We supply flow racks and transport equipment to assembly plants, which build them into their own lines. Customers want totes brought to the line and handed over without a person, so we need a low-profile AGV with its carrying rack.

1. Volume: 200 sets a year, one vehicle and one rack each. Factory cost aim: EUR 12,000 a set.
2. Rated load on the vehicle is 300 kg, rack included, because heavier racks will follow. It travels at 1 m/s or more with that load.
3. The rack holds four totes of 500 x 350 x 140 mm, 15 kg each, on two levels. At our stations full totes leave the upper level 1,250 mm above the floor. Empties enter the lower level on the same side at 755 mm and leave on the far side at 685 mm.
4. Totes pass over with no power or signal on rack or station. A station may carry plain fixed parts only. No tote may leave before docking, which is true to 10 mm either way. Totes arrive at 0.4 m/s at most.
5. Racks stand alone at the line; the vehicle fetches and leaves them. It must also pass under existing racks with 380 mm clear.
6. Plan size in travel is at most 1,400 x 1,050 mm. It turns on the spot, with its rack, in a 1,600 mm circle. Either long side of the rack can face a station while the vehicle arrives forwards.
7. Floors: 8 mm uneven under any wheel, sharp edges of 3 mm, ramps of 4%.
8. It works indoors at 5 to 35 °C, in damp and dust, among people, to ISO 3691-4. If power fails at full speed and load on a ramp, it stops within 2 m.
9. Four hours' running per charge, from our 24 V, 30 A two-pole chargers, contacts 60 mm above the floor.
10. The set with empty totes weighs at most 190 kg.
11. We are a sheet-metal and machine shop. Dedicated tooling is limited to EUR 60,000 in all, and two fitters assemble.

The designer's answer:

**What the numbers ask for**

The vehicle comes to about 143 kg, so the rated total is about 443 kg, or 4.35 kN. On a 4% ramp that takes 174 N, plus about 87 N of rolling resistance at 2%. The 3 mm edge is harder. A 70 mm caster wheel carrying 700 N needs 0.44 of its load to climb it, so two front casters need 620 N. This sets the drive.

The 380 mm passage sets the height, and the rack's legs set the plan.

**A body that turns between the legs**

The uprights stand 650 x 1,200 mm apart. The body is 900 x 730 mm with its corners cut by 70 mm. Its furthest point, the head of a stop button, swings at 552 mm radius. The rack's end tubes start at 586 mm, so the body can turn under a standing rack.

Two driven wheels lie on the cross axis through the rack's centre. One steered drive wheel would need fixed wheels on this axis as well, and a pair would need four motors instead of two.

A fixed platform would be cheaper than a turntable. But to face a station with its other side, the rack would have to be set down while the vehicle turns under it, or dock in reverse, where detection is weakest. The turntable stays.

**Keeping weight on the driven wheels**

Sprung drive wheels between fixed casters are the simple answer. The empty vehicle weighs 1.4 kN, so springs can press with about 0.9 kN before the casters go light. At a friction of 0.5 that gives 450 N, less than the 3 mm edge asks.

Instead, each side has a rocker with a drive wheel 145 mm behind its pivot and a caster 205 mm ahead. A cross rocker carries the rear casters. With the load central and the casters trailing by 25 mm, the wheels take 375/520 x 180/325 = 40% of the weight, loaded or empty: 1.7 kN when full.

Rubber buffers end the swing at 2.3°. An 8 mm ridge under both wheels uses 1.9°, the foot of a 4% ramp 1.6°. The rockers are 12 mm S235 plate, laser-cut.

**Drive and brakes**

Each wheel has a 400 W servo with a 20:1 reducer, rated at 24 N m. Two give 2 x 24 / 0.075 = 640 N, and twice that at peak. An edge met on a ramp needs 620 + 174 + 87 = 881 N for a moment, and the wheels grip with about 870 N at an assumed friction of 0.5. Momentum carries a rolling vehicle over, but a start against such an edge may fail: larger front casters or a tread with more grip must be worked out. At 150 rpm the 150 mm wheels run at 1.18 m/s. Each wheel sits on its own axle in two 6205 bearings, so the reducer carries no wheel load.

The 0.7 N m motor brakes give 2 x 0.7 x 20 / 0.075 = 373 N. Down 4% that leaves 0.45 m/s², and the stop takes 1.8 m including 0.1 s of delay. Stronger brakes would shorten it, but a lightly loaded vehicle already stops at 1.9 m/s², and the rack would tip at an estimated 2.3. That is too close: hooks on the turntable must hold the rack down, and how they close and fit under it has to be worked out.

**Lifting without using the centre**

One camera reads floor labels and another reads the rack's label, both on the turning axis. That rules out a central screw. A scissor with 400 mm arms and 100 mm between its pins would need 3.3 / tan 14.5° = 13 kN of push.

Three 20 x 5 ball screws lift directly. One 200 W motor turns a slewing ring, and the ring turns three nuts. The load is (300 + 33) x 9.81 = 3.3 kN against 8 kN rated. Speed is 15.6 mm/s, so the 50 mm stroke takes 3.2 s. Three 20 mm posts take side loads and the turntable's torque.

The nut gears are nylon, cut with extra backlash for swelling in damp. Caps cover the screws' lower ends.

The turntable uses the same ring and pinion, which serves the cost aim: one bought size, ordered twice. A 300 kg rack has about 47 kg m² of inertia, so reaching 60°/s in one second takes 49 N m. The drive is rated at 100.

Lift base, lift frame and disc are aluminium. Steel would add about 28 kg in the base and disc alone and break the mass limit.

**Picking up a rack**

Lowered, the locating cones are the highest point, at 343 mm. The joints of a standing rack are at 355 mm, which leaves 12 mm; with 8 mm, a floor 8 mm uneven could use up the whole gap. The disc rises 34 mm before its pads touch, then lifts the feet 16 mm. The cones' 45° flanks draw the rack in from up to 9 mm aside.

**A rack with no wiring**

The lanes fall at 7.5°, the lower level opposite to the upper. Electric stops would put a battery or contacts on every rack. Here docking pushes a plunger, and a crank riding on the plunger's roller lowers one stop finger per lane.

The stop stays locked for the first 12 mm and is clear after 34 mm. At nominal sizes, docking to 45 ± 10 mm therefore opens it, within a travel of 55 mm. The spring gives 24 to 49 N. An empty 24 kg rack on pads 236 mm out, pushed 783 mm above them, tips at 24 x 9.81 x 236/783 = 71 N.

A trolley or a wall could push a bare plunger and let totes go. So each head stands 4 mm back in a fixed hood of folded aluminium, which opens 38 x 50 mm. The station's pin is 12 mm thick and at least 60 mm long. Docked 10 mm aside, it keeps 19 - 10 - 6 = 3 mm from the hood. It sits 8 mm below the plunger's axis, because the rack sinks 16 mm when it is set down.

The frame is 28 mm ribbed aluminium tube in clamped joints. A welded frame would need a jig and could not be reset to another station's heights. Each rack has 52 joints of two halves from one die, 20,800 castings a year, which earns the largest share of the tooling money.

**Plate where tooling would not pay**

At 200 a year, a cast chassis or pressed shell would use up the tooling budget. Chassis, rockers, shell and brackets are laser-cut, folded and welded. Axles, bosses and pins are turned. Moulds are kept for the tyre, the screw's dust cap and the tube cap. The tube, tracks and clips are extruded.

**Power, cables and detection**

The 25.6 V, 40 Ah battery sits over the scanner at the front, and drivers and relays sit on a plate at the rear. The battery's cables run along the right side, the scanner's along the left. Four cables cross the lift's stroke in one upright loop between two clamps.

A safety scanner looks through a slot in the front wall. Its longest field is 2.3 m. The rear has a safety edge with 16 mm of overtravel, so reversing is held to 0.15 m/s and 0.4 m at a time.

**Assembly and service**

The welded chassis takes the buffers and the shell's bosses, then the rockers, each complete with its wheels and held by one pin. Then come the lift base and lift frame, built on the bench, followed by battery and electrics, band, shell and disc. Two fitters can work on separate groups. The rack is built apart.

A rear hatch opens on the branch fuses, safety relay and board. The shell is held by four screws, and its 652 mm opening passes over the 642 mm disc.

**Check against the brief**

1. Cost: not costed. Plate work, the repeated ring and the single joint die serve it. Bought parts, material and shop hours must be added up against EUR 12,000 before release.
2. 300 kg and 1 m/s: met by calculation, at 1.18 m/s. The rear bow of the chassis is the weak spot, at an estimated 130 MPa in S355. A proof load must confirm it, and the fatigue of its welds has to be calculated.
3. Totes and station heights: met with the rack raised, at 1,249, 755 and 684 mm. Set down, it is 16 mm lower, and full totes would leave at 1,249 - 16 = 1,233 mm, so totes must pass over before that.
4. Release without power, at ±10 mm: met at nominal sizes only, with 1 mm to spare at 35 mm of push and none at 55 mm. That leaves nothing for tolerances, so the plunger needs a longer travel, which is then to be tested. No tote leaving before docking: open. Anything thin enough for the hood, such as a finger, frees the totes when pushed 4 + 34 = 38 mm into it. A second catch that only a station's fixed parts release has to be designed. Arrival at 0.4 m/s: missed. It depends on roller cassettes braked to 0.3 m/s, which are not a known stock part. With free rollers totes would arrive at an estimated 0.8 to 1 m/s, and the 300 N allowed on a finger would be too low. Stock brake rollers must be built into the lanes instead. Their number and places have to be worked out, and tested with full and empty totes.
5. 380 mm passage: met, at 343 mm. Standing racks: met, with 12 mm over the cones, of which an uneven floor can take 8.
6. Plan: met, at 1,234 x 934 mm. Turning circle: met, at about 1,400 mm. Either side forwards: met where the station is open below, since the vehicle's nose reaches about 100 mm under it. The buyer has yet to confirm that its stations are.
7. Floors: met by calculation, except for a start against a 3 mm edge on a ramp, which is open (881 N against about 870 N of grip). The front legs of a rack carried lengthwise keep only about 2 mm at a ramp's foot, so ramps are taken with the rack across. The scanner's level beam meets a 4% ramp 64 / 0.04 = 1,600 mm beyond its foot, inside the longest field of 2,300 mm. So the route map holds the vehicle to 0.7 m/s from 700 mm before the foot, up or down; at that speed the field is 0.9 m long.
8. Power-failure stop: 1.8 m by calculation. If the changes use up the mass limit, the loaded vehicle weighs up to 462 kg, slows at 373 / 462 - 0.39 = 0.42 m/s² and needs 1.9 m, so the stop must be tested. Damp, dust and 5 to 35 °C: to be tested. ISO 3691-4: missed. The rack only rests on the turntable, and nothing senses the sides, the corners or the rack's overhang. The manual has stations, chargers and turning places marked as hazard zones, but that is not enough. Besides the hooks, safety scanners must also cover the sides, the rear and the rack's whole turning circle; their number, room and cost have to be worked out. The rest is to be tested.
9. Four hours: missed once the battery ages. At an assumed mean of 250 W, 1,024 Wh last 4.1 h when new but 3.3 h at 80% capacity, and more scanners take 6 W each. The battery must have at least 50 Ah, for 3 kg or more: at 80% capacity and with one scanner added, 25.6 x 50 x 0.8 / 256 = 4.0 h. The measured draw must set its final size. It can only grow sideways, as the lowered lift leaves 7 mm above it, and there it would cover the tray's screws, so tray and room have to be worked out. Charger contacts: met, centred at 60 mm.
10. Mass: met on estimate as drawn, open with the changes. The pieces add up to about 170 kg with four totes. The larger battery makes it at least 173 kg, which leaves at most 17 kg for the hooks, scanners, brake rollers, second catch and other changes. Whether they keep within that must be added up once they are chosen. To be weighed.
11. Tooling and labour: not costed. The joint die, moulds and extrusion dies must be quoted against EUR 60,000, and the hours for 200 sets compared with what two fitters can give.

**Loose racks, doubtful rollers and blind sides**

The model that follows does not have the hooks, the stock brake rollers, the longer plunger travel, the second catch, the further scanners, the 50 Ah battery, or the larger front casters or better tread for a start against an edge on a ramp. All of them hold up its release.

design.py (build123d, millimetres) builds the pieces and their assembly, and ends with product, the parts list, where each made piece names the folder of its shop programs. Its other words: bodies: what moves as one, the first standing still; joins: how the copies of a body hold; joints: a tree, each at 0 in the pose drawn; stops: copies that meet at the end of a range; couples: gears, screws, belts and cables; followers: pushed along until they touch; rolls: how it runs on the floor; springs: their two ends; cables: drawn only; order: each copy with the way it comes from, and how far; show: about six seconds of the product at work; along: threaded on before the wire is fixed; carries: the load of its use; yearly: how many are made in a year; spec: the ratings, loads, sizes and flows of such a product; drives: what moves each axis; tools: tool points with their payload. Part 1 of 4:

FILE: design.py
"""Low-profile lifting AGV with its two-level gravity transfer rack. It drives along +x and stands with the turntable raised."""
from math import acos, atan2, cos, degrees, hypot, pi, radians, sin, sqrt, tan

from build123d import *

# ---------------------------------------------------------------- shell
BODY_L, BODY_W, BODY_CORNER = 900, 730, 70
BODY_LOW, BODY_TOP, BODY_CHAMFER = 25, 305, 33
SKIN, SKIN_BEND = 1.5, 2  # sheet and inside bend radius
EDGE_BREAK, COVERED_HOLE = 0.3, 30  # on cut edges that a hand meets; smaller holes lie under screws, buttons and grommets
DECK_HOLE = 652
SLOT_W, SLOT_H, SLOT_Z = 125, 36, 64
BUTTON_Z, BUTTON_HOLE = 212, 22.3  # hole for 22 mm operators to IEC 60947-5-1
HANDLE_X, HANDLE_PITCH, HANDLE_H = 372, 128, 36
HANDLE_PLATE_T = 3
SHELL_SCREW_X, SHELL_SCREW_Z, SHELL_SLOT = (-280, 280), 58, 3
SHELL_GAP, SHELL_BOSS_D, SHELL_BOSS_FACE, SHELL_BOSS_HEAD, SHELL_BOSS_L, SHELL_BOSS_KEY, SHELL_BOSS_SOCKET = 5, 22, 14, 3, 18, 6, 4
HATCH, HATCH_OPENING, HATCH_Y, HATCH_Z, ANTENNA_Y, ANTENNA_Z = (480, 128), (440, 114), 45, 207, 200, 241
HATCH_SCREWS = [(sy * (HATCH[0] / 2 - 9), sz * 45) for sy in (1, -1) for sz in (1, -1)]
PANEL_WINDOW, PANEL_WINDOW_Z, PANEL_Y = (72, 92), 213, -245  # the opening over the sunk switch panel
CHARGE_W, CHARGE_H, CHARGE_Z = 90, 40, 60
MITRE = SKIN * tan(radians(22.5))
WALL_H = BODY_TOP - BODY_CHAMFER - MITRE - BODY_LOW

# ---------------------------------------------------------------- chassis
PLATE, PAN_Z, PAN_X, PAN_FLANGE_X, PAN_FLANGE_H = 5, 30, 445, 370, 45
PAN_Y, PAN_TOP = BODY_W / 2 - SKIN - SHELL_GAP, PAN_Z + PLATE
S355_BEND = 2 * PLATE
WEB_X, WEB_L, WEB_Y, WEB_FLANGE, WEB_H = 145, 200, 250, 32, 90
CROSS_X, CROSS_H = WEB_X + WEB_L / 2, 80
LUG_W, BOW_ANGLE, WHEEL_GAP = 70, 26, 160
CABLE_WAYS, CABLE_WAY_D, CABLE_WAY_Z = (-107, 130), 34, 82
PLUG_WAY, PLUG_WAY_L = (-49.5, 72), 26  # y and z of the slot in line with the lift motor's plugs
BASE_SCREWS = [(sx * (WEB_X + dx), sy * 227) for sx in (1, -1) for sy in (1, -1) for dx in (-70, 70)]

# ---------------------------------------------------------------- running gear
WHEEL_D, WHEEL_W, TREAD, RIM_WALL = 150, 50, 7, 9
TREAD_GROOVE, TREAD_PEGS, TREAD_PEG = (4, 2), 12, (8, 4)  # width or diameter, and depth, of what keys the tread to the rim
AXLE_Z = WHEEL_D / 2
ROCKER_T, ROCKER_Y, PIVOT_X, ROCK = 12, 260, WEB_X, 2.3
ROCKER_GAP = ROCKER_Y - WEB_Y  # from a rocker's middle to the web that holds its pin
PIN_D, SPIGOT_D, JOURNAL_D, PIN_THREAD, PIN_KEY, PIN_SOCKET, PIN_NOTCH = 20, 15, 25, 26, 10, 10, 30
BUSH_D, BUSH_L, BUSH_FLANGE_D, BUSH_FLANGE = 24, 16, 28, 2  # sintered flanged bush to ISO 2795
BOSS_D, BOSS_L, REAR_BOSS_L, PIVOT_PLAY, LUG_GAP = 40, 60, 36, 0.4, 3
BOSS_AT = PIVOT_PLAY / 2 + BUSH_FLANGE
CASTER_X, CASTER_H, CASTER_D, CASTER_TRAIL, CASTER_HOLES, CASTER_WELL = 350, 100, 70, 25, 64, 136
PAD_W, PAD_T = 90, 8
NOSE = CASTER_H + PAD_T - AXLE_Z
BUFFER_D, BUFFER_H, BUFFER_FRONT, BUFFER_TAIL, BUFFER_REAR = 20, 15, 245, -85, 150
BUFFERS = [(x, s * ROCKER_Y) for s in (1, -1) for x in (BUFFER_FRONT, BUFFER_TAIL)] + [(-CASTER_X, s * BUFFER_REAR) for s in (1, -1)]
CASTERS = [(sx * CASTER_X, sy * ROCKER_Y) for sx in (1, -1) for sy in (1, -1)]
FRAME60, PILOT, MOTOR_PCD, SHAFT_D, KEY_W, KEY_TO = 60, 50, 70, 14, 5, 9.3  # 60 mm reducer flange, key to DIN 6885
HUB_BEARING_Z, HUB_FACE, HUB_WEB, HUB_PCD = 6, 54, 8, 44
AXLE_FLOAT = 3  # between the axle's end and the shoulder of the reducer's shaft; the rocker's plate and the bearings take 0.8 of it at worst

# ---------------------------------------------------------------- lift
STROKE, LEAD, MODULE, BACKLASH = 50, 5, 2, 0.12
NUT_BACKLASH = 0.32  # off the nylon teeth, which swell with damp and heat
RING_TEETH, NUT_TEETH, PINION_TEETH = 150, 40, 25
SCREW_R, PINION_R = MODULE * (RING_TEETH + NUT_TEETH) / 2, MODULE * (RING_TEETH + PINION_TEETH) / 2
SCREW_ANGLES, GUIDE_ANGLES, GUIDE_R, PINION_ANGLE = (0, 120, 240), (60, 180, 300), 210, 150
DECK_T, BASE_W, BASE_Z = 12, 2 * WEB_Y, PAN_TOP + WEB_H
BASE_TOP = BASE_Z + DECK_T
SEAT_D, SEAT_PCD, SEAT_FLANGE, NUT_BEARING_Z = 78, 92, 8, -13
NUT_D, NUT_FLANGE_D, NUT_PCD, NUT_Z, NUT_GEAR_W = 36, 58, 47, 15, 14  # 2005 ball nut
GUIDE_D, BUSHING_D, BUSHING_PCD, BUSHING_L, BUSHING_FLANGE, GUIDE_SOCKET = 20, 32, 43, 42, 8, 3  # LMF20 linear bushing
RING_H, RING_STEP, RING_BORE, RING_RACE, RING_PCD_IN, RING_PCD_OUT, DOWEL_ANGLE = 28, 4, 196, 250, 218, 276, 67.5
PINION_SEAT, PINION_HUB, PINION_HUB_D, PINION_W, PINION_RECESS, PINION_RECESS_D, PINION_BORE = 4, 12, 30, 21, 7, 22, SHAFT_D + 0.02
DOWEL_HOLE, GUIDE_SOCKET_D, POST_THREAD, SLEEVE_THREAD, BAND_THREAD, SLEEVE_SCREW = 5.98, GUIDE_D + 0.04, 15, 9.5, 7, 20
DOWEL_SEAT, DOWEL_DEPTH, DOWEL_PLAY = 6.04, 10, 2
SCREW_FLATS, SCREW_SLOT, SCREW_SLOT_L, SCREW_SOCKET = 14, 14.1, 15, 4
RING_KEY_R = 141.5
CAMERA_HOLE, CAMERA_SCREWS, CAMERA_LEAD, CAMERA_LEAD_D = 52, [(28, 28), (-28, -28)], (-4, 70), 24
UP_CAMERA_SCREWS = [(-x, y) for x, y in CAMERA_SCREWS]
SWITCH_X, SWITCH_Y, FLAG_Z, SWITCH_LEAD, BRACKET_T = -170, 205, 235, 3, 3
SWITCH_Z = (FLAG_Z - STROKE + SWITCH_LEAD, FLAG_Z - SWITCH_LEAD)
FLAG_Y, ZERO_AT = 186, (-160, -140)
BRACKET_SCREWS = [(SWITCH_X + dx, SWITCH_Y + 27) for dx in (-11, 11)]
LOOM_X, LOOM_Y, SADDLE_W, SADDLE_H, SADDLE_FOOT = -234, 235, 30, 35, 3
SIDE_SADDLES, REAR_SADDLES = [(x, s * LOOM_Y) for x in (170, 30, -95) for s in (1, -1)] + [(-185, -LOOM_Y)], [(LOOM_X, 50), (LOOM_X, 110)]
BASE_SADDLES, FRAME_SADDLES = SIDE_SADDLES + REAR_SADDLES, [(-98, -66)]
LOOP_AT, LOOP_CLAMP, LOOP_SCREW_PITCH = (-218, -100), (54, 20, 16), 42
LOOP_WAYS = {"motor": (8, -10.5), "encoder": (5, -2), "camera": (5, 5), "zero": (4, 11.5)}  # each cable's diameter, and its place across the clamp
LOOP_SCREWS = [(LOOP_AT[0] + s * LOOP_SCREW_PITCH / 2, LOOP_AT[1]) for s in (-1, 1)]
GUARD_T, GUARD_L, GUARD_H, GUARD_WALL, GUARD_SCREW = 2, 124, 90, 33, (LOOP_AT[0], -202)
FLAG_SCREWS = [(SWITCH_X + dx, FLAG_Y - 22) for dx in (-8, 8)]

# ---------------------------------------------------------------- turntable
DISC_D, DISC_HOLE, DISC_T, DISC_TOP, DISC_SINK = 642, 190, 10, 368, 18
MAT_D, MAT_HOLE, MAT_T = 632, 226, 3
BAND_D, BAND_H, BAND_GAP = DISC_D, 58, 2  # disc, band and screws are flush and pass through the deck's hole, 5 clear: no gap closes on a finger
BAND_T, BAND_ARC, BAND_SCREWS, BAND_PITCH, BAND_HOLE, BAND_SINK = 3, 179.6, 4, 57, 3.4, 7  # of each half; arc and pitch in degrees
MAT_SCREW_PCD = 460
WINDOW_D, WINDOW_T = 204, 2
RIM_PAD_R, RIM_PAD_ANGLE, RIM_PAD_SPAN = 280, 56, 42
CONE_D, CONE_WALL, CONE_H, CONE_FLOOR, CONE_X, CONE_Y = 47, 16, 25, 7, 99, 171.5
CONES = [(sx * CONE_X, sy * CONE_Y) for sx in (1, -1) for sy in (1, -1)]
DISC_Z = DISC_TOP - DISC_T
FRAME_TOP = DISC_Z - RING_H
FRAME_Z, FRAME_D, FRAME_SPOKES = FRAME_TOP - DECK_T, BAND_D - 2 * BAND_T, 8
BAND_Z = DISC_Z - BAND_GAP - BAND_H
GUIDE_END = BASE_TOP + BUSHING_FLANGE - BUSHING_L
GUIDE_L = FRAME_Z + GUIDE_SOCKET - GUIDE_END

# ---------------------------------------------------------------- electrics
BATTERY, BATTERY_X, TRAY_T, TRAY_H, TRAY_Y, TRAY_FOOT = (170, 340, 105), 353, 5, 101, 165, 29
TRAY_BEND, UNIT_FOOT, GEAR_PITCH = 7, 5, 80
BATTERY_Z = PAN_TOP + TRAY_H
BATTERY_SCREWS = [(BATTERY_X + dx, dy) for dx in (-65, 65) for dy in (-135, 135)]
TRAY_SCREWS = [(BATTERY_X + dx, dy) for dx in (-65, 65) for dy in (-183, 183)]
FUSE_Z, FUSE_SCREWS = 104, [(s * GEAR_PITCH / 2, 0) for s in (-1, 1)]
SENSOR_X, SENSOR_H, SENSOR_FOOT, SENSOR_SOCKETS = 405, 95, 6, (-18, -36)
SENSOR_SCREWS = [(SENSOR_X, s * 52) for s in (-1, 1)]
CHARGE_X, CHARGE_SCREWS = -429, [(-415, -55), (-415, 55)]
EDGE_X, EDGE_L, EDGE_PROUD, EDGE_SCREWS = 432, 580, 6, (-240, -130, 130, 240)
REAR_EDGE_GAP, REAR_EDGE_END, REAR_EDGE_PROUD, REAR_EDGE_FACE, REAR_EDGE_TOP = 3.5, 9, 28, 450, 120
EDGE_LEADS, EDGE_LEAD_D = [(EDGE_X, 105), (-EDGE_X, 105)], 12
PILLAR_H, PILLARS = 120, [(x, y) for x in (-430, -312) for y in (-178, 178)]
SHELF_X, SHELF_L, SHELF_W, SHELF_T, SHELF_TAB = -372, 142, 580, 5, (19, 102)
SHELF_TOP = PAN_TOP + PILLAR_H + SHELF_T
GEAR_X = -375
DRIVER_Y, DRIVER_PITCH = (-107, -64, -21, 22), 112  # right wheel, turntable, lift, left wheel
BLOCK_Y, RELAY_Y, BRIDGE_Y = -150, 68, 262
CONTACTOR_X, RESISTOR_X, PRECHARGE_X, CONTACTOR_Y, PRECHARGE_H = -350, -314, -292, -239, 26
PANEL_X, PANEL_W, PANEL_H, PANEL_T, PANEL_LIP, PANEL_FOOT, PANEL_DEPTH = -426, 90, 104, 2, 19, 30, 40
PANEL_HOLES = [(0, 80), (18, 30), (-18, 30)]  # y and z of the main switch, the reset button and the brake release
PANEL_SCREWS = [(PANEL_X + 20, PANEL_Y + s * 34) for s in (-1, 1)]
LEAD_Z, WALL_CLIPS, DECK_CLIP_X, DECK_CLIPS = 255, (290, 0, -290), -405, (-220, 10)
BOARD, BOARD_AT, BOARD_HOLES, BOARD_LIFT = (90, 130, 1.6), (-371, 165), (80, 120), 8
SHELF_SCREWS = [(GEAR_X + s * DRIVER_PITCH / 2, y) for y in DRIVER_Y for s in (-1, 1)] + [
    (GEAR_X + s * GEAR_PITCH / 2, y) for y in (BLOCK_Y, RELAY_Y, BRIDGE_Y) for s in (-1, 1)] + [
    (x, CONTACTOR_Y + s * GEAR_PITCH / 2) for x in (CONTACTOR_X, RESISTOR_X, PRECHARGE_X) for s in (-1, 1)]
BOARD_PLUG_H = 7
BOARD_PLUGS = {"supply": (-29, -58), "CAN": (-9, -58), "relay": (13, -58), "Wi-Fi": (-9, 58),
               **{name: (38, 18 * k - 45) for k, name in enumerate(("floor camera", "rack camera", "zero switch", "top switch", "bottom switch", "obstacle sensor"))}}
BOARD_SCREWS = [(BOARD_AT[0] + sx * BOARD_HOLES[0] / 2, BOARD_AT[1] + sy * BOARD_HOLES[1] / 2) for sx in (-1, 1) for sy in (-1, 1)]

# ---------------------------------------------------------------- rack
TUBE_D, TUBE_BORE, GROOVE_R, RIB_ROOT, RIB_TIP = 28, 19.6, 11.5, 20, 23.5  # half angles of a dovetail rib at its root and tip
TUBE_R, RIB_EDGE = TUBE_D / 2, 0.4  # the die rounds the ribs' edges
RACK_W, RACK_L, RACK_TOP, FOOT_CLEAR, FOOT_H, CAP_H, PLUG_L = 650, 1200, 1395, 16, 14, 3, 14
FOOT_BORE, FOOT_PLUG = 20, 25
GRIP = 0.02  # sockets are drawn this much tighter than the tube; a joint's slit lets it close further
END_TUBE_Z = (280, 770, 1150, 1378)
JOINT_SEAT, JOINT_L, JOINT_R, JOINT_BOLT, JOINT_BACK, JOINT_SLIT, JOINT_CORE, DRAFT = 29, 46, 17, 20.5, 10, 0.5, 4.6, 3
PICK_Z, PICK_Y, SQUARE_X, SQUARE_Y, STUB_X = DISC_TOP + MAT_T + JOINT_R, 210, 140, 130, 92
LOW_RAIL_Z, LEVEL_DROP, SLOPE = 1205, 565, 7.5
LANE_L = RACK_W / cos(radians(SLOPE))
LANE_Y, TRACK_GAUGE, GUIDE_Y, GUIDE_RISE, GUIDE_TILT = 269, 400, 538, 62, 3
UPRIGHT_L = RACK_TOP - CAP_H - FOOT_CLEAR - FOOT_H
STUB_L, GUIDE_TUBE_L = 52, 545
TRACK_W, TRACK_H, TRACK_FLOOR, TRACK_WALL, TRACK_END, TRACK_SCREW = 40, 18, 2.5, 2, 26, 36
TRACK_L = round(LANE_L - 2 * TRACK_END)
ROLLER_D, ROLLER_PITCH, ROLLERS, ROLLER_TOP = 18, 20, 28, 37
CLIP_WALL, CLIP_PLAY, CLIP_LUG, CLIP_SCREW_ANGLE, CLIP_TONGUE, CLIP_REACH = 4, 0.5, 21, -12, 7, 52
GUIDE_RAIL_Y, LIP_Y, LIP_H = 487, 522, 46
TOTE, TOTE_RIM = (350, 500, 140), 10
CODE_PLATE, CODE_PLATE_SCREWS = (90, 160, 2), [(0, s * (LANE_Y - TRACK_GAUGE / 2)) for s in (-1, 1)]

# ---------------------------------------------------------------- release gear, measured from the low rail
ROD_D, PUSH, ROD_DROP, ROD_Y = 12, 55, 48, -553  # the fingers are under the rollers after 34: a vehicle docks to 45, within 10 either way
HEAD_D, HEAD_T, HEAD_X, SHANK_D = 34, 14, 62, 23
SPRING_D, SPRING_WIRE, SPRING_COILS, SPRING_L, SPRING_FREE = 28, 1.7, 9, 83, 137  # 24 to 49 N; 71 N would tip the empty rack
BLOCK_L, BLOCK_W, BLOCK_H, BLOCK_UNDER = 59, 41, 36, 14
HOOD_T, HOOD_H, HOOD_LIP, HOOD_GAP, HOOD_REAR, HOOD_PROUD = 2, 50, 12, 1, 25, 4  # the gap is to the hanger; the hood stands proud of the plunger's head
STOP_AT, STOP_D, STOP_WALL, FINGER_REACH, FINGER_TOP, FINGER_LEAN = 135, 20, 2, 70, 52, 4  # stop shaft up the lane, and its fingers
PIN_X, CRANK_PIN, CRANK_PIN_L, DWELL, RAMP = -95, 6, 55, 12, 15
CAM_ROLLER_D, CAM_ROLLER_W, SLOT_PLAY = 19, 6, 0.3  # ball bearing 626, 0.004 to 0.02 tight on the m6 pin
STOP_TURN, STOP_RISE, LIMIT_R = 15, 1, 36
LEVER_T, HANGER_T, HANGER_Y, SLIDE_BUSH_D, SLIDE_BUSH_L, STOP_BUSH_D, SLIDE_BUSH_FLANGE, END_PLAY = 6, 10, 521, 16, 8, 24, 2, 0.4
STOP_XZ = (-STOP_AT * cos(radians(SLOPE)), STOP_AT * sin(radians(SLOPE)))
SPRING_SEAT = HEAD_X - SPRING_L
BLOCK_X, ROD_END = SPRING_SEAT - BLOCK_L / 2, SPRING_SEAT + SLIDE_BUSH_FLANGE + PUSH
BLOCK_SCREWS = [(BLOCK_X + dx, 16 - ROD_DROP) for dx in (-17, 17)]
COLLAR_L, ROD_STUD, HEAD_THREAD = 24, 19, 22
ROD_START = SPRING_SEAT - BLOCK_L - SLIDE_BUSH_FLANGE - COLLAR_L
STOP_SHAFT_L = 2 * (HANGER_Y + HANGER_T + 2)
TOTE_AT = STOP_AT - FINGER_REACH + TOTE[0] / 2 - TOTE_RIM

X, Y, Z = Vector(1, 0, 0), Vector(0, 1, 0), Vector(0, 0, 1)
UP = (Align.CENTER, Align.CENTER, Align.MIN)
DOWN = (Align.CENTER, Align.CENTER, Align.MAX)


def polar(r, angle):
    return (r * cos(radians(angle)), r * sin(radians(angle)))


def circle_of(pcd, count, start=0, centre=(0, 0)):
    """Places on a bolt circle."""
    return [(centre[0] + x, centre[1] + y) for x, y in (polar(pcd / 2, start + 360 * k / count) for k in range(count))]


def square_of(pitch, centre=(0, 0)):
    return circle_of(pitch * sqrt(2), 4, 45, centre)


def at(origin, z=Z, x=None):
    """A place whose z axis, and x axis if given, point as said."""
    return Plane(Vector(origin), x_dir=x, z_dir=z).location


SCREWS_AT = [polar(SCREW_R, a) for a in SCREW_ANGLES]
GUIDES_AT = [polar(GUIDE_R, a) for a in GUIDE_ANGLES]
PINION_AT = polar(PINION_R, PINION_ANGLE)
MOTOR_SCREWS = circle_of(MOTOR_PCD, 4, 45)
RING_SCREWS, RING_DOWELS, DISC_SCREWS = circle_of(RING_PCD_IN, 8), circle_of(RING_PCD_IN, 2, DOWEL_ANGLE), circle_of(RING_PCD_OUT, 8, 22.5)
MAT_SCREWS = circle_of(MAT_SCREW_PCD, 4)
SEAT_SCREWS = [p for c, a in zip(SCREWS_AT, SCREW_ANGLES) for p in circle_of(SEAT_PCD, 4, a + 45, c)]
BUSHING_SCREWS = [p for c in GUIDES_AT for p in circle_of(BUSHING_PCD, 4, 45, c)]
PINION_SCREWS = circle_of(MOTOR_PCD, 4, 45, PINION_AT)


# ================================================================ features that many pieces share
def turned(profile):
    """A solid of revolution about z from (radius, z) corners."""
    with BuildPart() as part:
        with BuildSketch(Plane.XZ):
            Polygon(*profile, align=None)
        revolve(axis=Axis.Z)
    return part.part


def holes(places, d, plane=Plane.XY, depth=None):
    """Round holes square to a plane: right through, or to a depth below it."""
    with Locations(plane), Locations(*places):
        if depth is None:
            Cylinder(d / 2, 1500, mode=Mode.SUBTRACT)
        else:
            Cylinder(d / 2, depth, align=DOWN, mode=Mode.SUBTRACT)


def tapped_blind(places, d, plane, depth):
    """Threads to a depth, with three pitches of tap drill under them."""
    pitch = {3: 0.5, 4: 0.7, 5: 0.8, 6: 1, 8: 1.25}[d]
    holes(places, d, plane, depth)
    holes(places, round(d - pitch, 1), plane, depth + 3 * pitch)


def rounded(corners, radius):
    """A face through corners, each rounded."""
    with BuildSketch() as sketch:
        Polygon(*corners, align=None)
        fillet(sketch.vertices(), radius)
    return sketch.sketch


def folded(line, t, r):
    """The section of sheet t thick that lies to the left of a folded line, with inside radius r."""
    points = [Vector(p) for p in line]
    ways = [(b - a).normalized() for a, b in zip(points, points[1:])]
    left = [Vector(-w.Y, w.X) for w in ways]
    other = [points[0] + left[0] * t, *(p + (a + b) * (t / (1 + a.dot(b))) for p, a, b in zip(points[1:], left, left[1:])), points[-1] + left[-1] * t]
    with BuildSketch() as sketch:
        Polygon(*[(p.X, p.Y) for p in points + other[::-1]], align=None)
        for k, (a, b) in enumerate(zip(ways, ways[1:]), 1):
            outside, inside = (points[k], other[k]) if a.cross(b).Z > 0 else (other[k], points[k])
            fillet(sketch.vertices().sort_by_distance(inside)[0], r)
            fillet(sketch.vertices().sort_by_distance(outside)[0], r + t)
    return sketch.sketch


def cut_edges(sheet, near):
    """The edges round one side of a folded sheet, the side nearest to a point, and round its openings."""
    faces = sheet.faces()
    side, rim = [faces.sort_by_distance(near)[0]], []
    for face in side:
        for edge in face.edges():
            other = next(f for f in faces if f != face and edge in f.edges())
            if other.normal_at(edge @ 0.5).dot(face.normal_at(edge @ 0.5)) < 0.99:
                rim.append(edge)
            elif other not in side:
                side.append(other)
    return ShapeList(e for loop in Wire.combine(rim) if loop.length > pi * COVERED_HOLE for e in rim if loop.distance_to(e @ 0.5) < 0.01)


def edges_broken(blank, edges):
    with BuildPart() as part:
        add(blank)
        chamfer([part.edges().sort_by_distance(e @ 0.5)[0] for e in edges], EDGE_BREAK)
    return part.part


def gear_outline(teeth, backlash=BACKLASH):
    """Involute teeth of 20 degrees, one of them centred on +x."""
    pitch = MODULE * teeth / 2
    base, root, tip = pitch * cos(radians(20)), pitch - 1.25 * MODULE, pitch + MODULE
    involute = lambda r: tan(acos(base / r)) - acos(base / r)
    half = lambda r: degrees((pi * MODULE / 2 - backlash) / (2 * pitch) + involute(pitch) - involute(max(r, base)))
    start = max(root, base)
    radii = (start, (start + tip) / 2, tip)
    edges = []
    for a in (360 * k / teeth for k in range(teeth)):
        rise, fall = [polar(r, a - half(r)) for r in radii], [polar(r, a + half(r)) for r in radii[::-1]]
        edges += [Edge.make_three_point_arc(*rise), Edge.make_line(rise[-1], fall[0]), Edge.make_three_point_arc(*fall)]
        gap = [fall[-1], polar(root, a + half(root)), polar(root, a + 360 / teeth - half(root)), polar(start, a + 360 / teeth - half(start))]
        edges += [Edge.make_line(p, q) for p, q in zip(gap, gap[1:]) if hypot(p[0] - q[0], p[1] - q[1]) > 1e-6]
    return Face(Wire(edges))


def keyway():
    """The keyway for a reducer's shaft, toward +x."""
    Box(KEY_TO, KEY_W, 400, align=(Align.MIN, Align.CENTER, Align.CENTER), mode=Mode.SUBTRACT)


# ================================================================ shell
def deck_blank():
    """The top of the shell, its eight edges folded down to form the chamfer. z = 0 is its upper face."""
    # A relief gap parts the folds at each corner, to be welded shut
    setback = (SKIN_BEND + SKIN) * tan(radians(22.5))
    inset = BODY_CHAMFER + setback
    a, b, c = BODY_L / 2 - inset, BODY_W / 2 - inset, BODY_CORNER - inset * (2 - sqrt(2))
    corners = [(a, c - b), (a, b - c), (a - c, b), (c - a, b), (-a, b - c), (-a, c - b), (c - a, -b), (a - c, -b)]
    slant = BODY_CHAMFER * sqrt(2) - setback - MITRE
    spread = (inset - SKIN) * tan(radians(22.5)) + 0.8
    with BuildPart() as deck:
        with BuildSketch():
            Polygon(*corners, align=None)
            Circle(DECK_HOLE / 2, mode=Mode.SUBTRACT)
        extrude(amount=-SKIN)
        for p, q in zip(corners, corners[1:] + corners[:1]):
            middle, along = (Vector(p) + Vector(q)) / 2, Vector(q) - Vector(p)
            half, along = along.length / 2 - 1, along.normalized()
            out, centre = along.cross(Z), middle - Z * (SKIN_BEND + SKIN)
            with BuildSketch(Plane(middle - Z * SKIN / 2, x_dir=along, z_dir=out)):
                Rectangle(2 * half, SKIN)
            revolve(axis=Axis(centre, along), revolution_arc=45)
            normal = (out + Z).normalized()
            with BuildSketch(Plane(centre + normal * SKIN_BEND, x_dir=-along, z_dir=normal)):
                Polygon((-half, 0), (half, 0), (half + spread, slant), (-half - spread, slant), align=None)
            extrude(amount=SKIN)
        holes([(HANDLE_X, s * HANDLE_PITCH / 2) for s in (-1, 1)], 5.5)
    return deck.part


def make_deck():
    """Its edges are broken, but for the inner ones of the seams, where the shell's sheets meet."""
    blank = deck_blank()
    outside = cut_edges(blank, (HANDLE_X, 0, 1)).filter_by(lambda e: e.length > BODY_CHAMFER)
    return edges_broken(blank, outside + cut_edges(blank, (HANDLE_X, 0, -SKIN - 1)).filter_by(lambda e: e.is_closed))


CORNER_FACE = Plane((BODY_L / 2 - BODY_CORNER / 2, BODY_CORNER / 2, BUTTON_Z - BODY_LOW), x_dir=(1, 1, 0), z_dir=(1, -1, 0))


def side_wall_blank():
    """A long side with both corner facets; the right-hand facet takes a stop button."""
    a, reach = BODY_L / 2 - BODY_CORNER, BODY_CORNER - MITRE / sqrt(2)
    section = folded([(-a - reach, reach), (-a, 0), (a, 0), (a + reach, reach)], SKIN, SKIN_BEND)
    with BuildPart() as wall:
        extrude(section, WALL_H, dir=Z)
        with BuildSketch(Plane.XZ):
            with Locations(*[(x, SHELL_SCREW_Z - BODY_LOW) for x in SHELL_SCREW_X]):
                SlotCenterToCenter(SHELL_SLOT, 6.6)
        extrude(amount=-SKIN, mode=Mode.SUBTRACT)
        holes([(0, 0)], BUTTON_HOLE, CORNER_FACE, 2 * SKIN)
    return wall.part


def make_side_wall():
    blank = side_wall_blank()
    return edges_broken(blank, cut_edges(blank, (0, -1, WALL_H / 2)) + cut_edges(blank, (0, SKIN + 1, WALL_H / 2)).group_by(Axis.Z)[0])


END_WALL_W = BODY_W - 2 * (BODY_CORNER + MITRE)


def end_wall(blank):
    """Every edge is broken but the inner ones of its three seams."""
    inside = blank.faces().sort_by(Axis.Z)[0]
    openings = [e for wire in inside.inner_wires() if wire.length > pi * COVERED_HOLE for e in wire.edges()]
    return edges_broken(blank, cut_edges(blank, (0, WALL_H - 1, SKIN + 1)) + inside.edges().sort_by(Axis.Y)[:1] + openings)


def front_wall_blank():
    with BuildPart() as wall:
        with BuildSketch():
            Rectangle(END_WALL_W, WALL_H, align=(Align.CENTER, Align.MIN))
            with Locations((0, SLOT_Z - BODY_LOW)):
                RectangleRounded(SLOT_W, SLOT_H, 3, mode=Mode.SUBTRACT)
        extrude(amount=SKIN)
    return wall.part


def make_front_wall():
    return end_wall(front_wall_blank())


def rear_wall_blank():
    """Openings for the charging contacts, the switch panel and the service hatch"""
    with BuildPart() as wall:
        with BuildSketch():
            Rectangle(END_WALL_W, WALL_H, align=(Align.CENTER, Align.MIN))
            with Locations((0, CHARGE_Z - BODY_LOW)):
                RectangleRounded(CHARGE_W, CHARGE_H, 3, mode=Mode.SUBTRACT)
            with Locations((-PANEL_Y, PANEL_WINDOW_Z - BODY_LOW)):
                RectangleRounded(*PANEL_WINDOW, 4, mode=Mode.SUBTRACT)
            with Locations((-HATCH_Y, HATCH_Z - BODY_LOW)):
                RectangleRounded(*HATCH_OPENING, 4, mode=Mode.SUBTRACT)
                with Locations(*HATCH_SCREWS):
                    Circle(5.4 / 2, mode=Mode.SUBTRACT)
        extrude(amount=SKIN)
    return wall.part


def make_rear_wall():
    return end_wall(rear_wall_blank())


def hatch_blank():
    """Opens on the branch fuses, the safety relay and the board; it carries only the antenna, on a slack lead with a plug"""
    with BuildPart() as hatch:
        with BuildSketch():
            RectangleRounded(*HATCH, 6)
        extrude(amount=SKIN)
        holes([(HATCH_Y - ANTENNA_Y, ANTENNA_Z - HATCH_Z)], BUTTON_HOLE)
        holes(HATCH_SCREWS, 5)
    return hatch.part


def make_hatch():
    blank = hatch_blank()
    return edges_broken(blank, cut_edges(blank, (0, 0, -1)) + cut_edges(blank, (0, 0, SKIN + 1)))


def make_handle_plate():
    """Spreads the handle's pull under the deck"""
    with BuildPart() as plate:
        with BuildSketch():
            RectangleRounded(60, HANDLE_PITCH + 50, 6)
        extrude(amount=HANDLE_PLATE_T)
        holes([(0, s * HANDLE_PITCH / 2) for s in (-1, 1)], 5.5)
    return plate.part


SHELL_BOSS = [(0, 0), (SHELL_BOSS_FACE / 2, 0), (SHELL_BOSS_D / 2, 0.5 - SHELL_BOSS_HEAD), (SHELL_BOSS_D / 2, -SHELL_BOSS_HEAD), (5.2, -SHELL_BOSS_HEAD), (5.2, -SHELL_GAP),
              (6, -SHELL_GAP), (6, 0.8 - SHELL_BOSS_L), (5.2, -SHELL_BOSS_L), (0, -SHELL_BOSS_L)]


def make_shell_boss():
    """Carries the shell 5 clear of the pan; its coned head leads the wall in. It is screwed in or out by up to 2 in its M12 x 1 thread, to suit the welded shell, and locked
    by a nut. The bosses centre the deck's hole on the band across the vehicle, and the wall's slots, 2.3 either way, along it"""
    blank, end = turned(SHELL_BOSS), Plane((0, 0, -SHELL_BOSS_L), x_dir=X, z_dir=-Z)
    with BuildPart() as boss:
        add(blank)
        holes([(0, 0)], 5)
        holes([(0, 0)], SHELL_BOSS_KEY, end, SHELL_BOSS_SOCKET + 2)
        with BuildSketch(end):
            RegularPolygon(SHELL_BOSS_KEY / 2 + 0.05, 6, major_radius=False)
        extrude(amount=-SHELL_BOSS_SOCKET, mode=Mode.SUBTRACT)
    return boss.part


# ================================================================ chassis
PAN_TAPS = {6: BUFFERS, 5: PILLARS + TRAY_SCREWS + CHARGE_SCREWS + [(s * EDGE_X, y) for s in (1, -1) for y in EDGE_SCREWS]}


def pan_blank():
    """The floor of the chassis, its long edges folded up to carry the shell. It is open at both sides, so that a wheel slides out."""
    section = folded([(-PAN_Y, PAN_FLANGE_H), (-PAN_Y, 0), (PAN_Y, 0), (PAN_Y, PAN_FLANGE_H)], PLATE, S355_BEND)
    flat_y, end_y = PAN_Y - PLATE - S355_BEND, BODY_W / 2 - BODY_CORNER - 8
    with BuildPart() as pan:
        extrude(Plane.YZ * section, PAN_FLANGE_X, both=True)
        with BuildSketch():
            for s in (1, -1):
                Polygon(*[(s * x, s * y) for x, y in [(PAN_FLANGE_X, -flat_y), (PAN_X, -end_y), (PAN_X, end_y), (PAN_FLANGE_X, flat_y)]], align=None)
        extrude(amount=PLATE)
        half = [(44, WEB_Y + 1), (44, 270), (WHEEL_GAP / 2, 270), (WHEEL_GAP / 2, PAN_Y + 10)]
        well = rounded(half + [(-x, y) for x, y in half[::-1]], 6)
        for turn in (0, 180):
            extrude(well.rotate(Axis.Z, turn), PAN_FLANGE_H, dir=Z, mode=Mode.SUBTRACT)
        holes(CASTERS, CASTER_WELL)
        holes([(0, 0)], 90)  # the floor camera's view
        holes(EDGE_LEADS, EDGE_LEAD_D)
        for d, places in PAN_TAPS.items():
            holes(places, d)
        holes([(x, SHELL_SCREW_Z - PAN_Z) for x in SHELL_SCREW_X], 12, Plane.XZ)  # M12 x 1, for the shell's bosses
        holes([(PIVOT_X, AXLE_Z - PAN_Z)], PIN_NOTCH, Plane.XZ)  # lets the reamer, the pivot pin and its key pass
    return pan.part


def make_pan():
    """Its edges are broken, but for the ends of the flanges, which lie behind the shell."""
    blank = pan_blank()
    edges = cut_edges(blank, (WEB_X, 0, -1)) + cut_edges(blank, (WEB_X, 0, PLATE + 1))
    return edges_broken(blank, edges.filter_by(lambda e: abs(abs((e @ 0.5).X) - PAN_FLANGE_X) > 0.01))


PIVOT_H = AXLE_Z - PAN_TOP
WEB_TAPS = [(x - WEB_X, y - WEB_Y) for x, y in BASE_SCREWS[:2]]


def make_side_web():
    """Carries the lift base on its flange and one end of a pivot pin; the same piece fits all four places."""
    section = folded([(0, 0), (0, WEB_H), (-WEB_FLANGE, WEB_H)], PLATE, PLATE)
    with BuildPart() as web:
        extrude(Plane.YZ * section, WEB_L / 2, both=True)
        holes([(0, PIVOT_H)], SPIGOT_D, Plane.XZ)
        holes(WEB_TAPS, 5)
    return web.part


def make_cross_web():
    with BuildPart() as web:
        with BuildSketch():
            Rectangle(2 * WEB_Y, CROSS_H, align=(Align.CENTER, Align.MIN))
            with Locations(*[(-y, CABLE_WAY_Z - PAN_TOP) for y in CABLE_WAYS]):
                Circle(CABLE_WAY_D / 2, mode=Mode.SUBTRACT)
            with Locations((-PLUG_WAY[0], PLUG_WAY[1] - PAN_TOP)):
                SlotCenterToCenter(PLUG_WAY_L, CABLE_WAY_D, mode=Mode.SUBTRACT)
        extrude(amount=PLATE)
    return web.part


def make_pivot_lug():
    """The pin's journal slides in it, so the lug may stand 2 off its place after welding."""
    with BuildPart() as lug:
        with BuildSketch():
            Rectangle(LUG_W, PIVOT_H, align=(Align.CENTER, Align.MAX))
            Trapezoid(LUG_W, 24, 50, align=(Align.CENTER, Align.MIN))
            Circle(JOURNAL_D / 2, mode=Mode.SUBTRACT)
        extrude(amount=PLATE)
    return lug.part


def make_rear_bow():
    """Takes one end of the rear rocker's pin, and carries its load out to the ends of the side webs."""
    wing = CASTER_X - ROCKER_GAP - CROSS_X - 2 * PLATE
    knee = LUG_W / 2 + wing / tan(radians(BOW_ANGLE))
    half = [(LUG_W / 2, 0), (knee, wing), (WEB_Y - PLATE, wing)]  # its feet lie flat on the cross web
    section = folded([(-x, y) for x, y in half[::-1]] + half, PLATE, S355_BEND)
    with BuildPart() as bow:
        extrude(section, CROSS_H, dir=Z)
        holes([(0, PIVOT_H)], SPIGOT_D, Plane.XZ)
    return bow.part


# ================================================================ running gear
def heel(arm):
    """The height of a rocker's underside, from its pivot, that meets a buffer at the end of the swing."""
    return round(PAN_TOP + BUFFER_H - AXLE_Z + (arm + BUFFER_D / 2) * tan(radians(ROCK)), 1)


def make_side_rocker():
    """The axle is at the origin, the caster under the nose."""
    front, tail, tip = heel(BUFFER_FRONT - PIVOT_X), heel(PIVOT_X - BUFFER_TAIL), CASTER_X + PAD_W / 2 - 8
    outline = rounded([(BUFFER_TAIL - 16, tail), (-50, tail), (-28, -44), (28, -44), (50, -28), (PIVOT_X - 30, -33), (PIVOT_X + 30, -33), (PIVOT_X + 60, front), (264, front), (292, NOSE),
                       (tip, NOSE), (tip, NOSE + 14), (280, NOSE + 32), (100, 45), (-28, 45), (-55, 14), (BUFFER_TAIL - 16, 4)], 6)
    with BuildPart() as rocker:
        extrude(outline, ROCKER_T, dir=Z)
        holes([(0, 0)], PILOT)
        holes([(PIVOT_X, 0)], BOSS_D + 0.2)
        holes(MOTOR_SCREWS, 5.5)
        holes([(84, 7), (222, 18)], 38)
    return rocker.part


def make_rear_rocker():
    under, tip = heel(BUFFER_REAR), ROCKER_Y + PAD_W / 2 - 8
    half = [(30, -33), (64, under), (168, under), (196, NOSE), (tip, NOSE), (tip, NOSE + 14), (185, NOSE + 30), (40, 42)]
    outline = rounded(half + [(-x, y) for x, y in half[::-1]], 6)
    with BuildPart() as rocker:
        extrude(outline, ROCKER_T, dir=Z)
        holes([(0, 0)], BOSS_D + 0.2)
        holes([(s * x, y) for s in (1, -1) for x, y in ((80, 14), (138, 19))], 38)
    return rocker.part


def make_caster_pad():
    with BuildPart() as pad:
        with BuildSketch():
            RectangleRounded(PAD_W, PAD_W, 8)
        extrude(amount=PAD_T)
        holes(square_of(CASTER_HOLES), 8)
    return pad.part


def pin_step(boss):
    """From the web's face to the pin's journal: this length alone sets the rocker's end play."""
    return boss + 2 * BUSH_FLANGE + PIVOT_PLAY


def pin_profile(boss):
    """z = 0 is the shoulder that the nut draws against the web."""
    step, (spigot, r, journal) = pin_step(boss), (d / 2 - 0.02 for d in (SPIGOT_D, PIN_D, JOURNAL_D))
    end = step + LUG_GAP + PLATE + LUG_GAP
    return [(0, end), (journal - 0.5, end), (journal, end - 0.5), (journal, step + 0.4), (journal - 0.4, step), (r, step), (r, 0.4), (r - 0.4, 0), (spigot, 0), (spigot, -3.6),
            (spigot - 0.4, -4), (6, -4), (6, -4.4), (4.7, -4.4), (4.7, -7.2), (6, -7.2), (6, 1.5 - PIN_THREAD), (4.5, -PIN_THREAD), (0, -PIN_THREAD)]


def pivot_pin(boss):
    """A hexagon socket holds it while its nut is tightened."""
    profile = pin_profile(boss)
    blank, end = turned(profile), Plane.XY.offset(profile[0][1])
    with BuildPart() as pin:
        add(blank)
        holes([(0, 0)], PIN_KEY, end, PIN_SOCKET + 3)
        with BuildSketch(end):
            RegularPolygon(PIN_KEY / 2 + 0.05, 6, major_radius=False)
        extrude(amount=-PIN_SOCKET, mode=Mode.SUBTRACT)
    return pin.part


def make_pivot_pin():
    return pivot_pin(BOSS_L)


def make_rear_pivot_pin():
    return pivot_pin(REAR_BOSS_L)


def make_pivot_boss():
    """Welded in a side rocker. Its two bushes stand either side of the line through wheel and caster, and bear 3 MPa at the rated load."""
    return turned(ring_profile(BUSH_D, BOSS_D, BOSS_L))


def make_rear_pivot_boss():
    return turned(ring_profile(BUSH_D, BOSS_D, REAR_BOSS_L))


def make_pivot_bush():
    bore, r, end = PIN_D / 2 + 0.01, BUSH_D / 2 + 0.02, BUSH_FLANGE - BUSH_L
    return turned([(bore + 0.4, BUSH_FLANGE), (BUSH_FLANGE_D / 2, BUSH_FLANGE), (BUSH_FLANGE_D / 2, 0), (r, 0), (r, end + 0.4), (r - 0.4, end), (bore + 0.4, end), (bore, end + 0.4), (bore, BUSH_FLANGE - 0.4)])


HUB_CLIP_Z = HUB_BEARING_Z + 30
AXLE_HOUSING = [(22, -6), (24.5, -6), (24.98, -5.5), (24.98, 0), (42, 0), (42, 7.5), (41.5, 8), (30, 8), (30, 41.5), (29.5, 42), (26.6, 42), (26, 41.4),
                (26, HUB_CLIP_Z + 2.15), (27.5, HUB_CLIP_Z + 2.15), (27.5, HUB_CLIP_Z), (26, HUB_CLIP_Z), (26, HUB_BEARING_Z), (22, HUB_BEARING_Z)]  # seat for two 6205, groove to DIN 472
AXLE = [(7.5, -1), (11.9, -1), (12.5, -0.4), (12.5, HUB_BEARING_Z - 1.3), (11.95, HUB_BEARING_Z - 1.3), (11.95, HUB_BEARING_Z), (12.5, HUB_BEARING_Z),
        (12.5, HUB_CLIP_Z), (16, HUB_CLIP_Z), (16, HUB_FACE - 10), (30, HUB_FACE - 10), (30, HUB_FACE), (13.98, HUB_FACE), (13.98, HUB_FACE + 5.5),
        (13.5, HUB_FACE + 6), (7.01, HUB_FACE + 6), (7.01, -0.5)]  # groove to DIN 471
RIM_R = WHEEL_D / 2 - TREAD
TREAD_MIDDLE = HUB_WEB - WHEEL_W / 2
RIM = [(RIM_R, HUB_WEB - WHEEL_W), *[(RIM_R - deep * TREAD_GROOVE[1], TREAD_MIDDLE + dz + side * TREAD_GROOVE[0] / 2)
                                     for dz in (-15, 15) for deep, side in ((0, -1), (1, -1), (1, 1), (0, 1))], (RIM_R, HUB_WEB)]
RIM_PEGS = [Plane((*polar(RIM_R, a), TREAD_MIDDLE), z_dir=(*polar(1, a), 0)) for a in range(0, 360, 360 // TREAD_PEGS)]
WHEEL_HUB = [(14.5, 0), (RIM_R - RIM_WALL, 0), (RIM_R - RIM_WALL, HUB_WEB - WHEEL_W), *RIM, (14, HUB_WEB), (14, 0.5)]
TYRE = [(WHEEL_D / 2 - 2.3, HUB_WEB - WHEEL_W), (WHEEL_D / 2 - 0.3, HUB_WEB - WHEEL_W + 2), (WHEEL_D / 2, TREAD_MIDDLE),
        (WHEEL_D / 2 - 0.3, HUB_WEB - 2), (WHEEL_D / 2 - 2.3, HUB_WEB), *RIM[::-1]]


def make_axle_housing():
    blank = turned(AXLE_HOUSING)
    with BuildPart() as housing:
        add(blank)
        holes(MOTOR_SCREWS, 5.5)
    return housing.part


def make_axle():
    """Its own bearings locate it; the reducer's keyed shaft slides in its bore and takes no thrust."""
    blank = turned(AXLE)
    with BuildPart() as axle:
        add(blank)
        keyway()
        holes(circle_of(HUB_PCD, 4, 45), 6)
    return axle.part


def make_wheel_hub():
    blank = turned(WHEEL_HUB)
    with BuildPart() as hub:
        add(blank)
        holes(circle_of(HUB_PCD, 4, 45), 6.6)
        for place in RIM_PEGS:
            holes([(0, 0)], TREAD_PEG[0], place, TREAD_PEG[1])
    return hub.part


def make_tyre():
    """A crowned polyurethane tread, moulded on the hub. It fills two grooves and twelve holes of the rim, which bear the peak torque at 1.2 MPa."""
    blank = turned(TYRE)
    with BuildPart() as tyre:
        add(blank)
        with Locations(*RIM_PEGS):
            Cylinder(TREAD_PEG[0] / 2, 2 * TREAD_PEG[1])
    return tyre.part


# ================================================================ lift and turntable
def dowel_seats():
    """A hole and a radial slot, which place a slewing ring by its two dowels."""
    with BuildSketch() as seats:
        with Locations(RING_DOWELS[0]):
            Circle(DOWEL_SEAT / 2)
        with Locations(RING_DOWELS[1]):
            SlotCenterToCenter(DOWEL_PLAY, DOWEL_SEAT, rotation=DOWEL_ANGLE)
    return seats.sketch


def make_lift_base():
    """Every seat of the lift's gears is bored in this plate. It also ties the side webs across the wheel wells, where it takes most of the chassis' 350 N m"""
    seats = dowel_seats()
    with BuildPart() as base:
        with BuildSketch():
            RectangleRounded(BASE_W, BASE_W, 12)
            with Locations(*[(x, s * y) for s in (1, -1) for x, y in ((15, 190), (190, 130))]):
                Circle(38, mode=Mode.SUBTRACT)
        extrude(amount=DECK_T)
        holes(SCREWS_AT, SEAT_D)
        holes(GUIDES_AT, BUSHING_D)
        holes([PINION_AT], PILOT)
        holes([(0, 0)], CAMERA_HOLE)
        holes(RING_SCREWS, 8)
        extrude(Plane.XY.offset(DECK_T) * seats, DOWEL_DEPTH, dir=-Z, mode=Mode.SUBTRACT)
        holes(BASE_SCREWS, 5.5)
        holes(PINION_SCREWS, 5.5)
        holes(PINION_SCREWS, 10, Plane.XY.offset(DECK_T), 5.5)
        holes(SEAT_SCREWS + BUSHING_SCREWS + BRACKET_SCREWS + BASE_SADDLES + LOOP_SCREWS + [GUARD_SCREW], 5)
        holes(CAMERA_SCREWS, 4)
        holes([CAMERA_LEAD], CAMERA_LEAD_D)
    return base.part


BAND_HALVES, HALF_BAND_ANGLES = (90, 270), [BAND_PITCH * (k - (BAND_SCREWS - 1) / 2) for k in range(BAND_SCREWS)]
BAND_ANGLES, BAND_SCREW_Z = [half + a for half in BAND_HALVES for a in HALF_BAND_ANGLES], FRAME_Z + DECK_T / 2

def make_lift_frame():
    """A spoked plate on the three screws; it carries the turntable's ring, motor and band"""
    seats = dowel_seats()
    with BuildPart() as frame:
        with BuildSketch() as windows:
            Circle(FRAME_D / 2 - 19)
            Circle(254, mode=Mode.SUBTRACT)
            with PolarLocations(277, FRAME_SPOKES):
                Rectangle(60, 30, mode=Mode.SUBTRACT)
            fillet(windows.vertices(), 10)
        with BuildSketch():
            Circle(FRAME_D / 2)
            add(windows.faces().sort_by_distance(LOOP_AT)[1:], mode=Mode.SUBTRACT)  # none over the cable loop
            with Locations(*[polar(190, a) for a in (30, 90, 270, 330)]):
                Circle(48, mode=Mode.SUBTRACT)
        extrude(frame.pending_faces[-1], DECK_T)
        holes(SCREWS_AT, 12.5)
        with BuildSketch() as slots:  # a slot for each screw's flats, which keeps it from turning
            with Locations(*SCREWS_AT):
                SlotCenterToCenter(SCREW_SLOT_L, SCREW_SLOT)
        extrude(slots.sketch, SCREW_SOCKET, mode=Mode.SUBTRACT)
        holes(GUIDES_AT, 9)
        holes(GUIDES_AT, GUIDE_SOCKET_D, Plane.XY.offset(GUIDE_SOCKET), GUIDE_SOCKET)
        holes([PINION_AT], PILOT)
        holes([(0, 0)], CAMERA_HOLE)
        holes(RING_SCREWS, 8)
        extrude(Plane.XY.offset(DECK_T) * seats, DOWEL_DEPTH, dir=-Z, mode=Mode.SUBTRACT)
        holes(PINION_SCREWS, 5.5)
        holes(PINION_SCREWS, 10, Plane.XY.offset(DECK_T), 5.5)
        holes(FLAG_SCREWS + FRAME_SADDLES + LOOP_SCREWS, 5)
        holes(UP_CAMERA_SCREWS, 4)
        holes([ZERO_AT], 12)
        for a in BAND_ANGLES:
            tapped_blind([(0, 0)], 3, Plane((*polar(FRAME_D / 2, a), DECK_T / 2), z_dir=(*polar(1, a), 0)), BAND_THREAD)
    return frame.part


SEAT_CLIP_Z = NUT_BEARING_Z + 12
NUT_SEAT = [(31, -17), (38.5, -17), (39, -16.5), (39, -SEAT_FLANGE), (52, -SEAT_FLANGE), (52, 0), (38.98, 0), (38.98, 5.5), (38.5, 6), (34.6, 6), (34, 5.4),
            (34, SEAT_CLIP_Z + 2.65), (35.5, SEAT_CLIP_Z + 2.65), (35.5, SEAT_CLIP_Z), (34, SEAT_CLIP_Z), (34, NUT_BEARING_Z), (31, NUT_BEARING_Z)]  # seat for a 6909, groove to DIN 472
NUT_SLEEVE = [(18.02, -19), (22, -19), (22.5, -18.5), (22.5, NUT_BEARING_Z - 1.85), (21.25, NUT_BEARING_Z - 1.85), (21.25, NUT_BEARING_Z), (22.5, NUT_BEARING_Z),
              (22.5, SEAT_CLIP_Z), (25.5, SEAT_CLIP_Z), (25.5, 0), (26.8, 0), (26.8, 3), (29, 3), (29, NUT_Z), (18.5, NUT_Z),
              (18.02, NUT_Z - 0.5)]  # groove to DIN 471; the neck passes inside the lugs of the seat's circlip
DUST_CAP = [(38.9, -11), (41, -11), (40.7, -22), (23, -32), (14, -32), (13, -89), (0, -89), (0, -87), (11, -87), (12, -30), (22.5, -30), (38.7, -20.9), (38.9, -14)]
NUT_GEAR_POCKET, NUT_GEAR_BORE, NUT_GEAR_HOLE, GEAR_WASHER_T = 9, NUT_FLANGE_D + 0.1, 24, 3
NUT_GEAR_Z = NUT_Z + 10 - NUT_GEAR_POCKET


def make_nut_seat():
    blank = turned(NUT_SEAT)
    with BuildPart() as seat:
        add(blank)
        holes(circle_of(SEAT_PCD, 4, 45), 5.5)
    return seat.part


def make_nut_sleeve():
    blank = turned(NUT_SLEEVE)
    with BuildPart() as sleeve:
        add(blank)
        tapped_blind(circle_of(NUT_PCD, 4), 6, Plane.XY.offset(NUT_Z), SLEEVE_THREAD)
    return sleeve.part


def make_dust_cap():
    """Pressed on the nut seat, and kept there by the pan 1 mm under it; it covers the screw's lower end."""
    with BuildPart() as cap:
        with BuildSketch(Plane.XZ) as section:
            Polygon(*DUST_CAP, align=None)
            fillet([v for v in section.vertices() if v.X > 0 and v.Y < -20], 1)
        revolve(axis=Axis.Z)
    return cap.part


def make_nut_gear():
    """Nylon; it is centred on the ball nut's flange."""
    with BuildPart() as gear:
        extrude(gear_outline(NUT_TEETH, NUT_BACKLASH), NUT_GEAR_W, dir=Z)
        holes([(0, 0)], NUT_GEAR_HOLE)
        holes([(0, 0)], NUT_GEAR_BORE, Plane.XY.offset(NUT_GEAR_POCKET), NUT_GEAR_POCKET)
        holes(circle_of(NUT_PCD, 4), 6.6)
    return gear.part


def make_gear_washer():
    """Spreads the four screws' load over the nylon."""
    with BuildPart() as washer:
        Cylinder(32, GEAR_WASHER_T, align=UP)
        holes([(0, 0)], NUT_GEAR_HOLE)
        holes(circle_of(NUT_PCD, 4), 6.6)
    return washer.part


def make_pinion():
    with BuildPart() as pinion:
        extrude(gear_outline(PINION_TEETH), PINION_W, dir=Z)
        Cylinder(PINION_HUB_D / 2, PINION_HUB, align=DOWN)
        holes([(0, 0)], PINION_BORE)
        holes([(0, 0)], PINION_RECESS_D, Plane.XY.offset(PINION_W), PINION_RECESS)
        keyway()
    return pinion.part


GUIDE_POST = [(0, 0), (GUIDE_D / 2 - 0.5, 0), (GUIDE_D / 2, 0.5), (GUIDE_D / 2, GUIDE_L - 0.5), (GUIDE_D / 2 - 0.5, GUIDE_L), (0, GUIDE_L)]


def make_guide_post():
    blank = turned(GUIDE_POST)
    with BuildPart() as post:
        add(blank)
        for end in (Plane.XY.offset(GUIDE_L), Plane.YX):
            tapped_blind([(0, 0)], 8, end, POST_THREAD)
    return post.part


def ring_profile(bore, d, length, lead_in=0.5):
    outside = [(bore / 2 + lead_in, 0), (d / 2 - 0.5, 0), (d / 2, 0.5), (d / 2, length - 0.5), (d / 2 - 0.5, length), (bore / 2 + lead_in, length)]
    return outside + ([(bore / 2, length - lead_in), (bore / 2, lead_in)] if lead_in else [])


# Bore, diameter, length
SHAFT_COLLAR, ROD_COLLAR = (STOP_D + 0.2, 30, 10), (ROD_D + 0.05, 22, COLLAR_L)
GUIDE_SLEEVE = (GUIDE_D + 1, 31, FRAME_Z - BASE_TOP - BUSHING_FLANGE - STROKE)
GUIDE_WASHER, END_WASHER = (9, 30, 5), (6.6, 21, 4)


def make_guide_sleeve():
    """Ends the downward stroke, caught between the lift frame and the linear bushing."""
    bore, d, length = GUIDE_SLEEVE
    with BuildPart() as sleeve:
        Cylinder(d / 2, length, align=UP)
        holes([(0, 0)], bore)
        holes([(0, SLEEVE_SCREW)], 5, Plane.YZ.offset(d / 2), d / 2)
    return sleeve.part


def make_guide_washer():
    """Ends the upward stroke under the linear bushing."""
    return turned(ring_profile(*GUIDE_WASHER, lead_in=0))


def make_end_washer():
    """Draws a pinion against the shoulder of its reducer's shaft."""
    return turned(ring_profile(*END_WASHER, lead_in=0))


def make_switch_bracket():
    section = folded([(0, SWITCH_Z[1] + 13 - BASE_TOP), (0, 0), (38, 0)], BRACKET_T, BRACKET_T)
    with BuildPart() as bracket:
        extrude(Plane.YZ * section, 20, both=True)
        holes([(x - SWITCH_X, y - SWITCH_Y) for x, y in BRACKET_SCREWS], 5.5)
        holes([(0, z - BASE_TOP) for z in SWITCH_Z], 12, Plane.XZ)
    return bracket.part


def make_lift_flag():
    """Its lower edge passes a height switch 3 mm before each end of the stroke."""
    section = folded([(0, FLAG_Z - FRAME_Z), (0, 0), (-32, 0)], BRACKET_T, BRACKET_T)
    with BuildPart() as flag:
        extrude(Plane.YZ * section, 16, both=True)
        holes([(x - SWITCH_X, y - FLAG_Y) for x, y in FLAG_SCREWS], 5.5)
    return flag.part


def make_loop_guard():
    """Lies under the fixed clamp; its wall stands between the cable loop and the lift's gears"""
    section = folded([(-LOOP_CLAMP[0] / 2, 0), (GUARD_WALL, 0), (GUARD_WALL, GUARD_H)], GUARD_T, GUARD_T)
    with BuildPart() as guard:
        extrude(Plane.XZ.offset(-LOOP_CLAMP[1] / 2) * section, GUARD_L, dir=-Y)
        holes([(x - LOOP_AT[0], y - LOOP_AT[1]) for x, y in LOOP_SCREWS + [GUARD_SCREW]], 5.5)
    return guard.part


def disc_blank():
    with BuildPart() as disc:
        Cylinder(DISC_D / 2, DISC_T, align=UP)
        holes([(0, 0)], DISC_HOLE)
        with Locations(*[(x, y, DISC_T) for x, y in DISC_SCREWS]):
            CounterSinkHole(4.5, DISC_SINK / 2, counter_sink_angle=90)
        holes([ZERO_AT], 6)  # the zero mark's screw
        holes(CONES, 8)
        holes(MAT_SCREWS, 5)
    return disc.part


def make_disc():
    blank = disc_blank()
    return edges_broken(blank, blank.edges().filter_by(lambda e: e.is_closed and e.radius > COVERED_HOLE))


def make_disc_mat():
    with BuildPart() as mat:
        Cylinder(MAT_D / 2, MAT_T, align=UP)
        holes([(0, 0)], MAT_HOLE)
        holes(DISC_SCREWS, 19)
        holes(CONES, CONE_D + 1)
        holes(MAT_SCREWS, 5.5)
    return mat.part


def make_rim_pad():
    """Fills the 3 between the mat and the rack's tubes, so that the rack stands 236 out along the lanes and 290 across them"""
    with BuildPart() as pad:
        with BuildSketch(Plane.XZ.rotated((0, 0, -RIM_PAD_SPAN / 2))):
            with Locations((RIM_PAD_R, 0)):
                Rectangle(MAT_D / 2 - RIM_PAD_R, JOINT_R - TUBE_R, align=Align.MIN)
        revolve(axis=Axis.Z, revolution_arc=RIM_PAD_SPAN)
    return pad.part
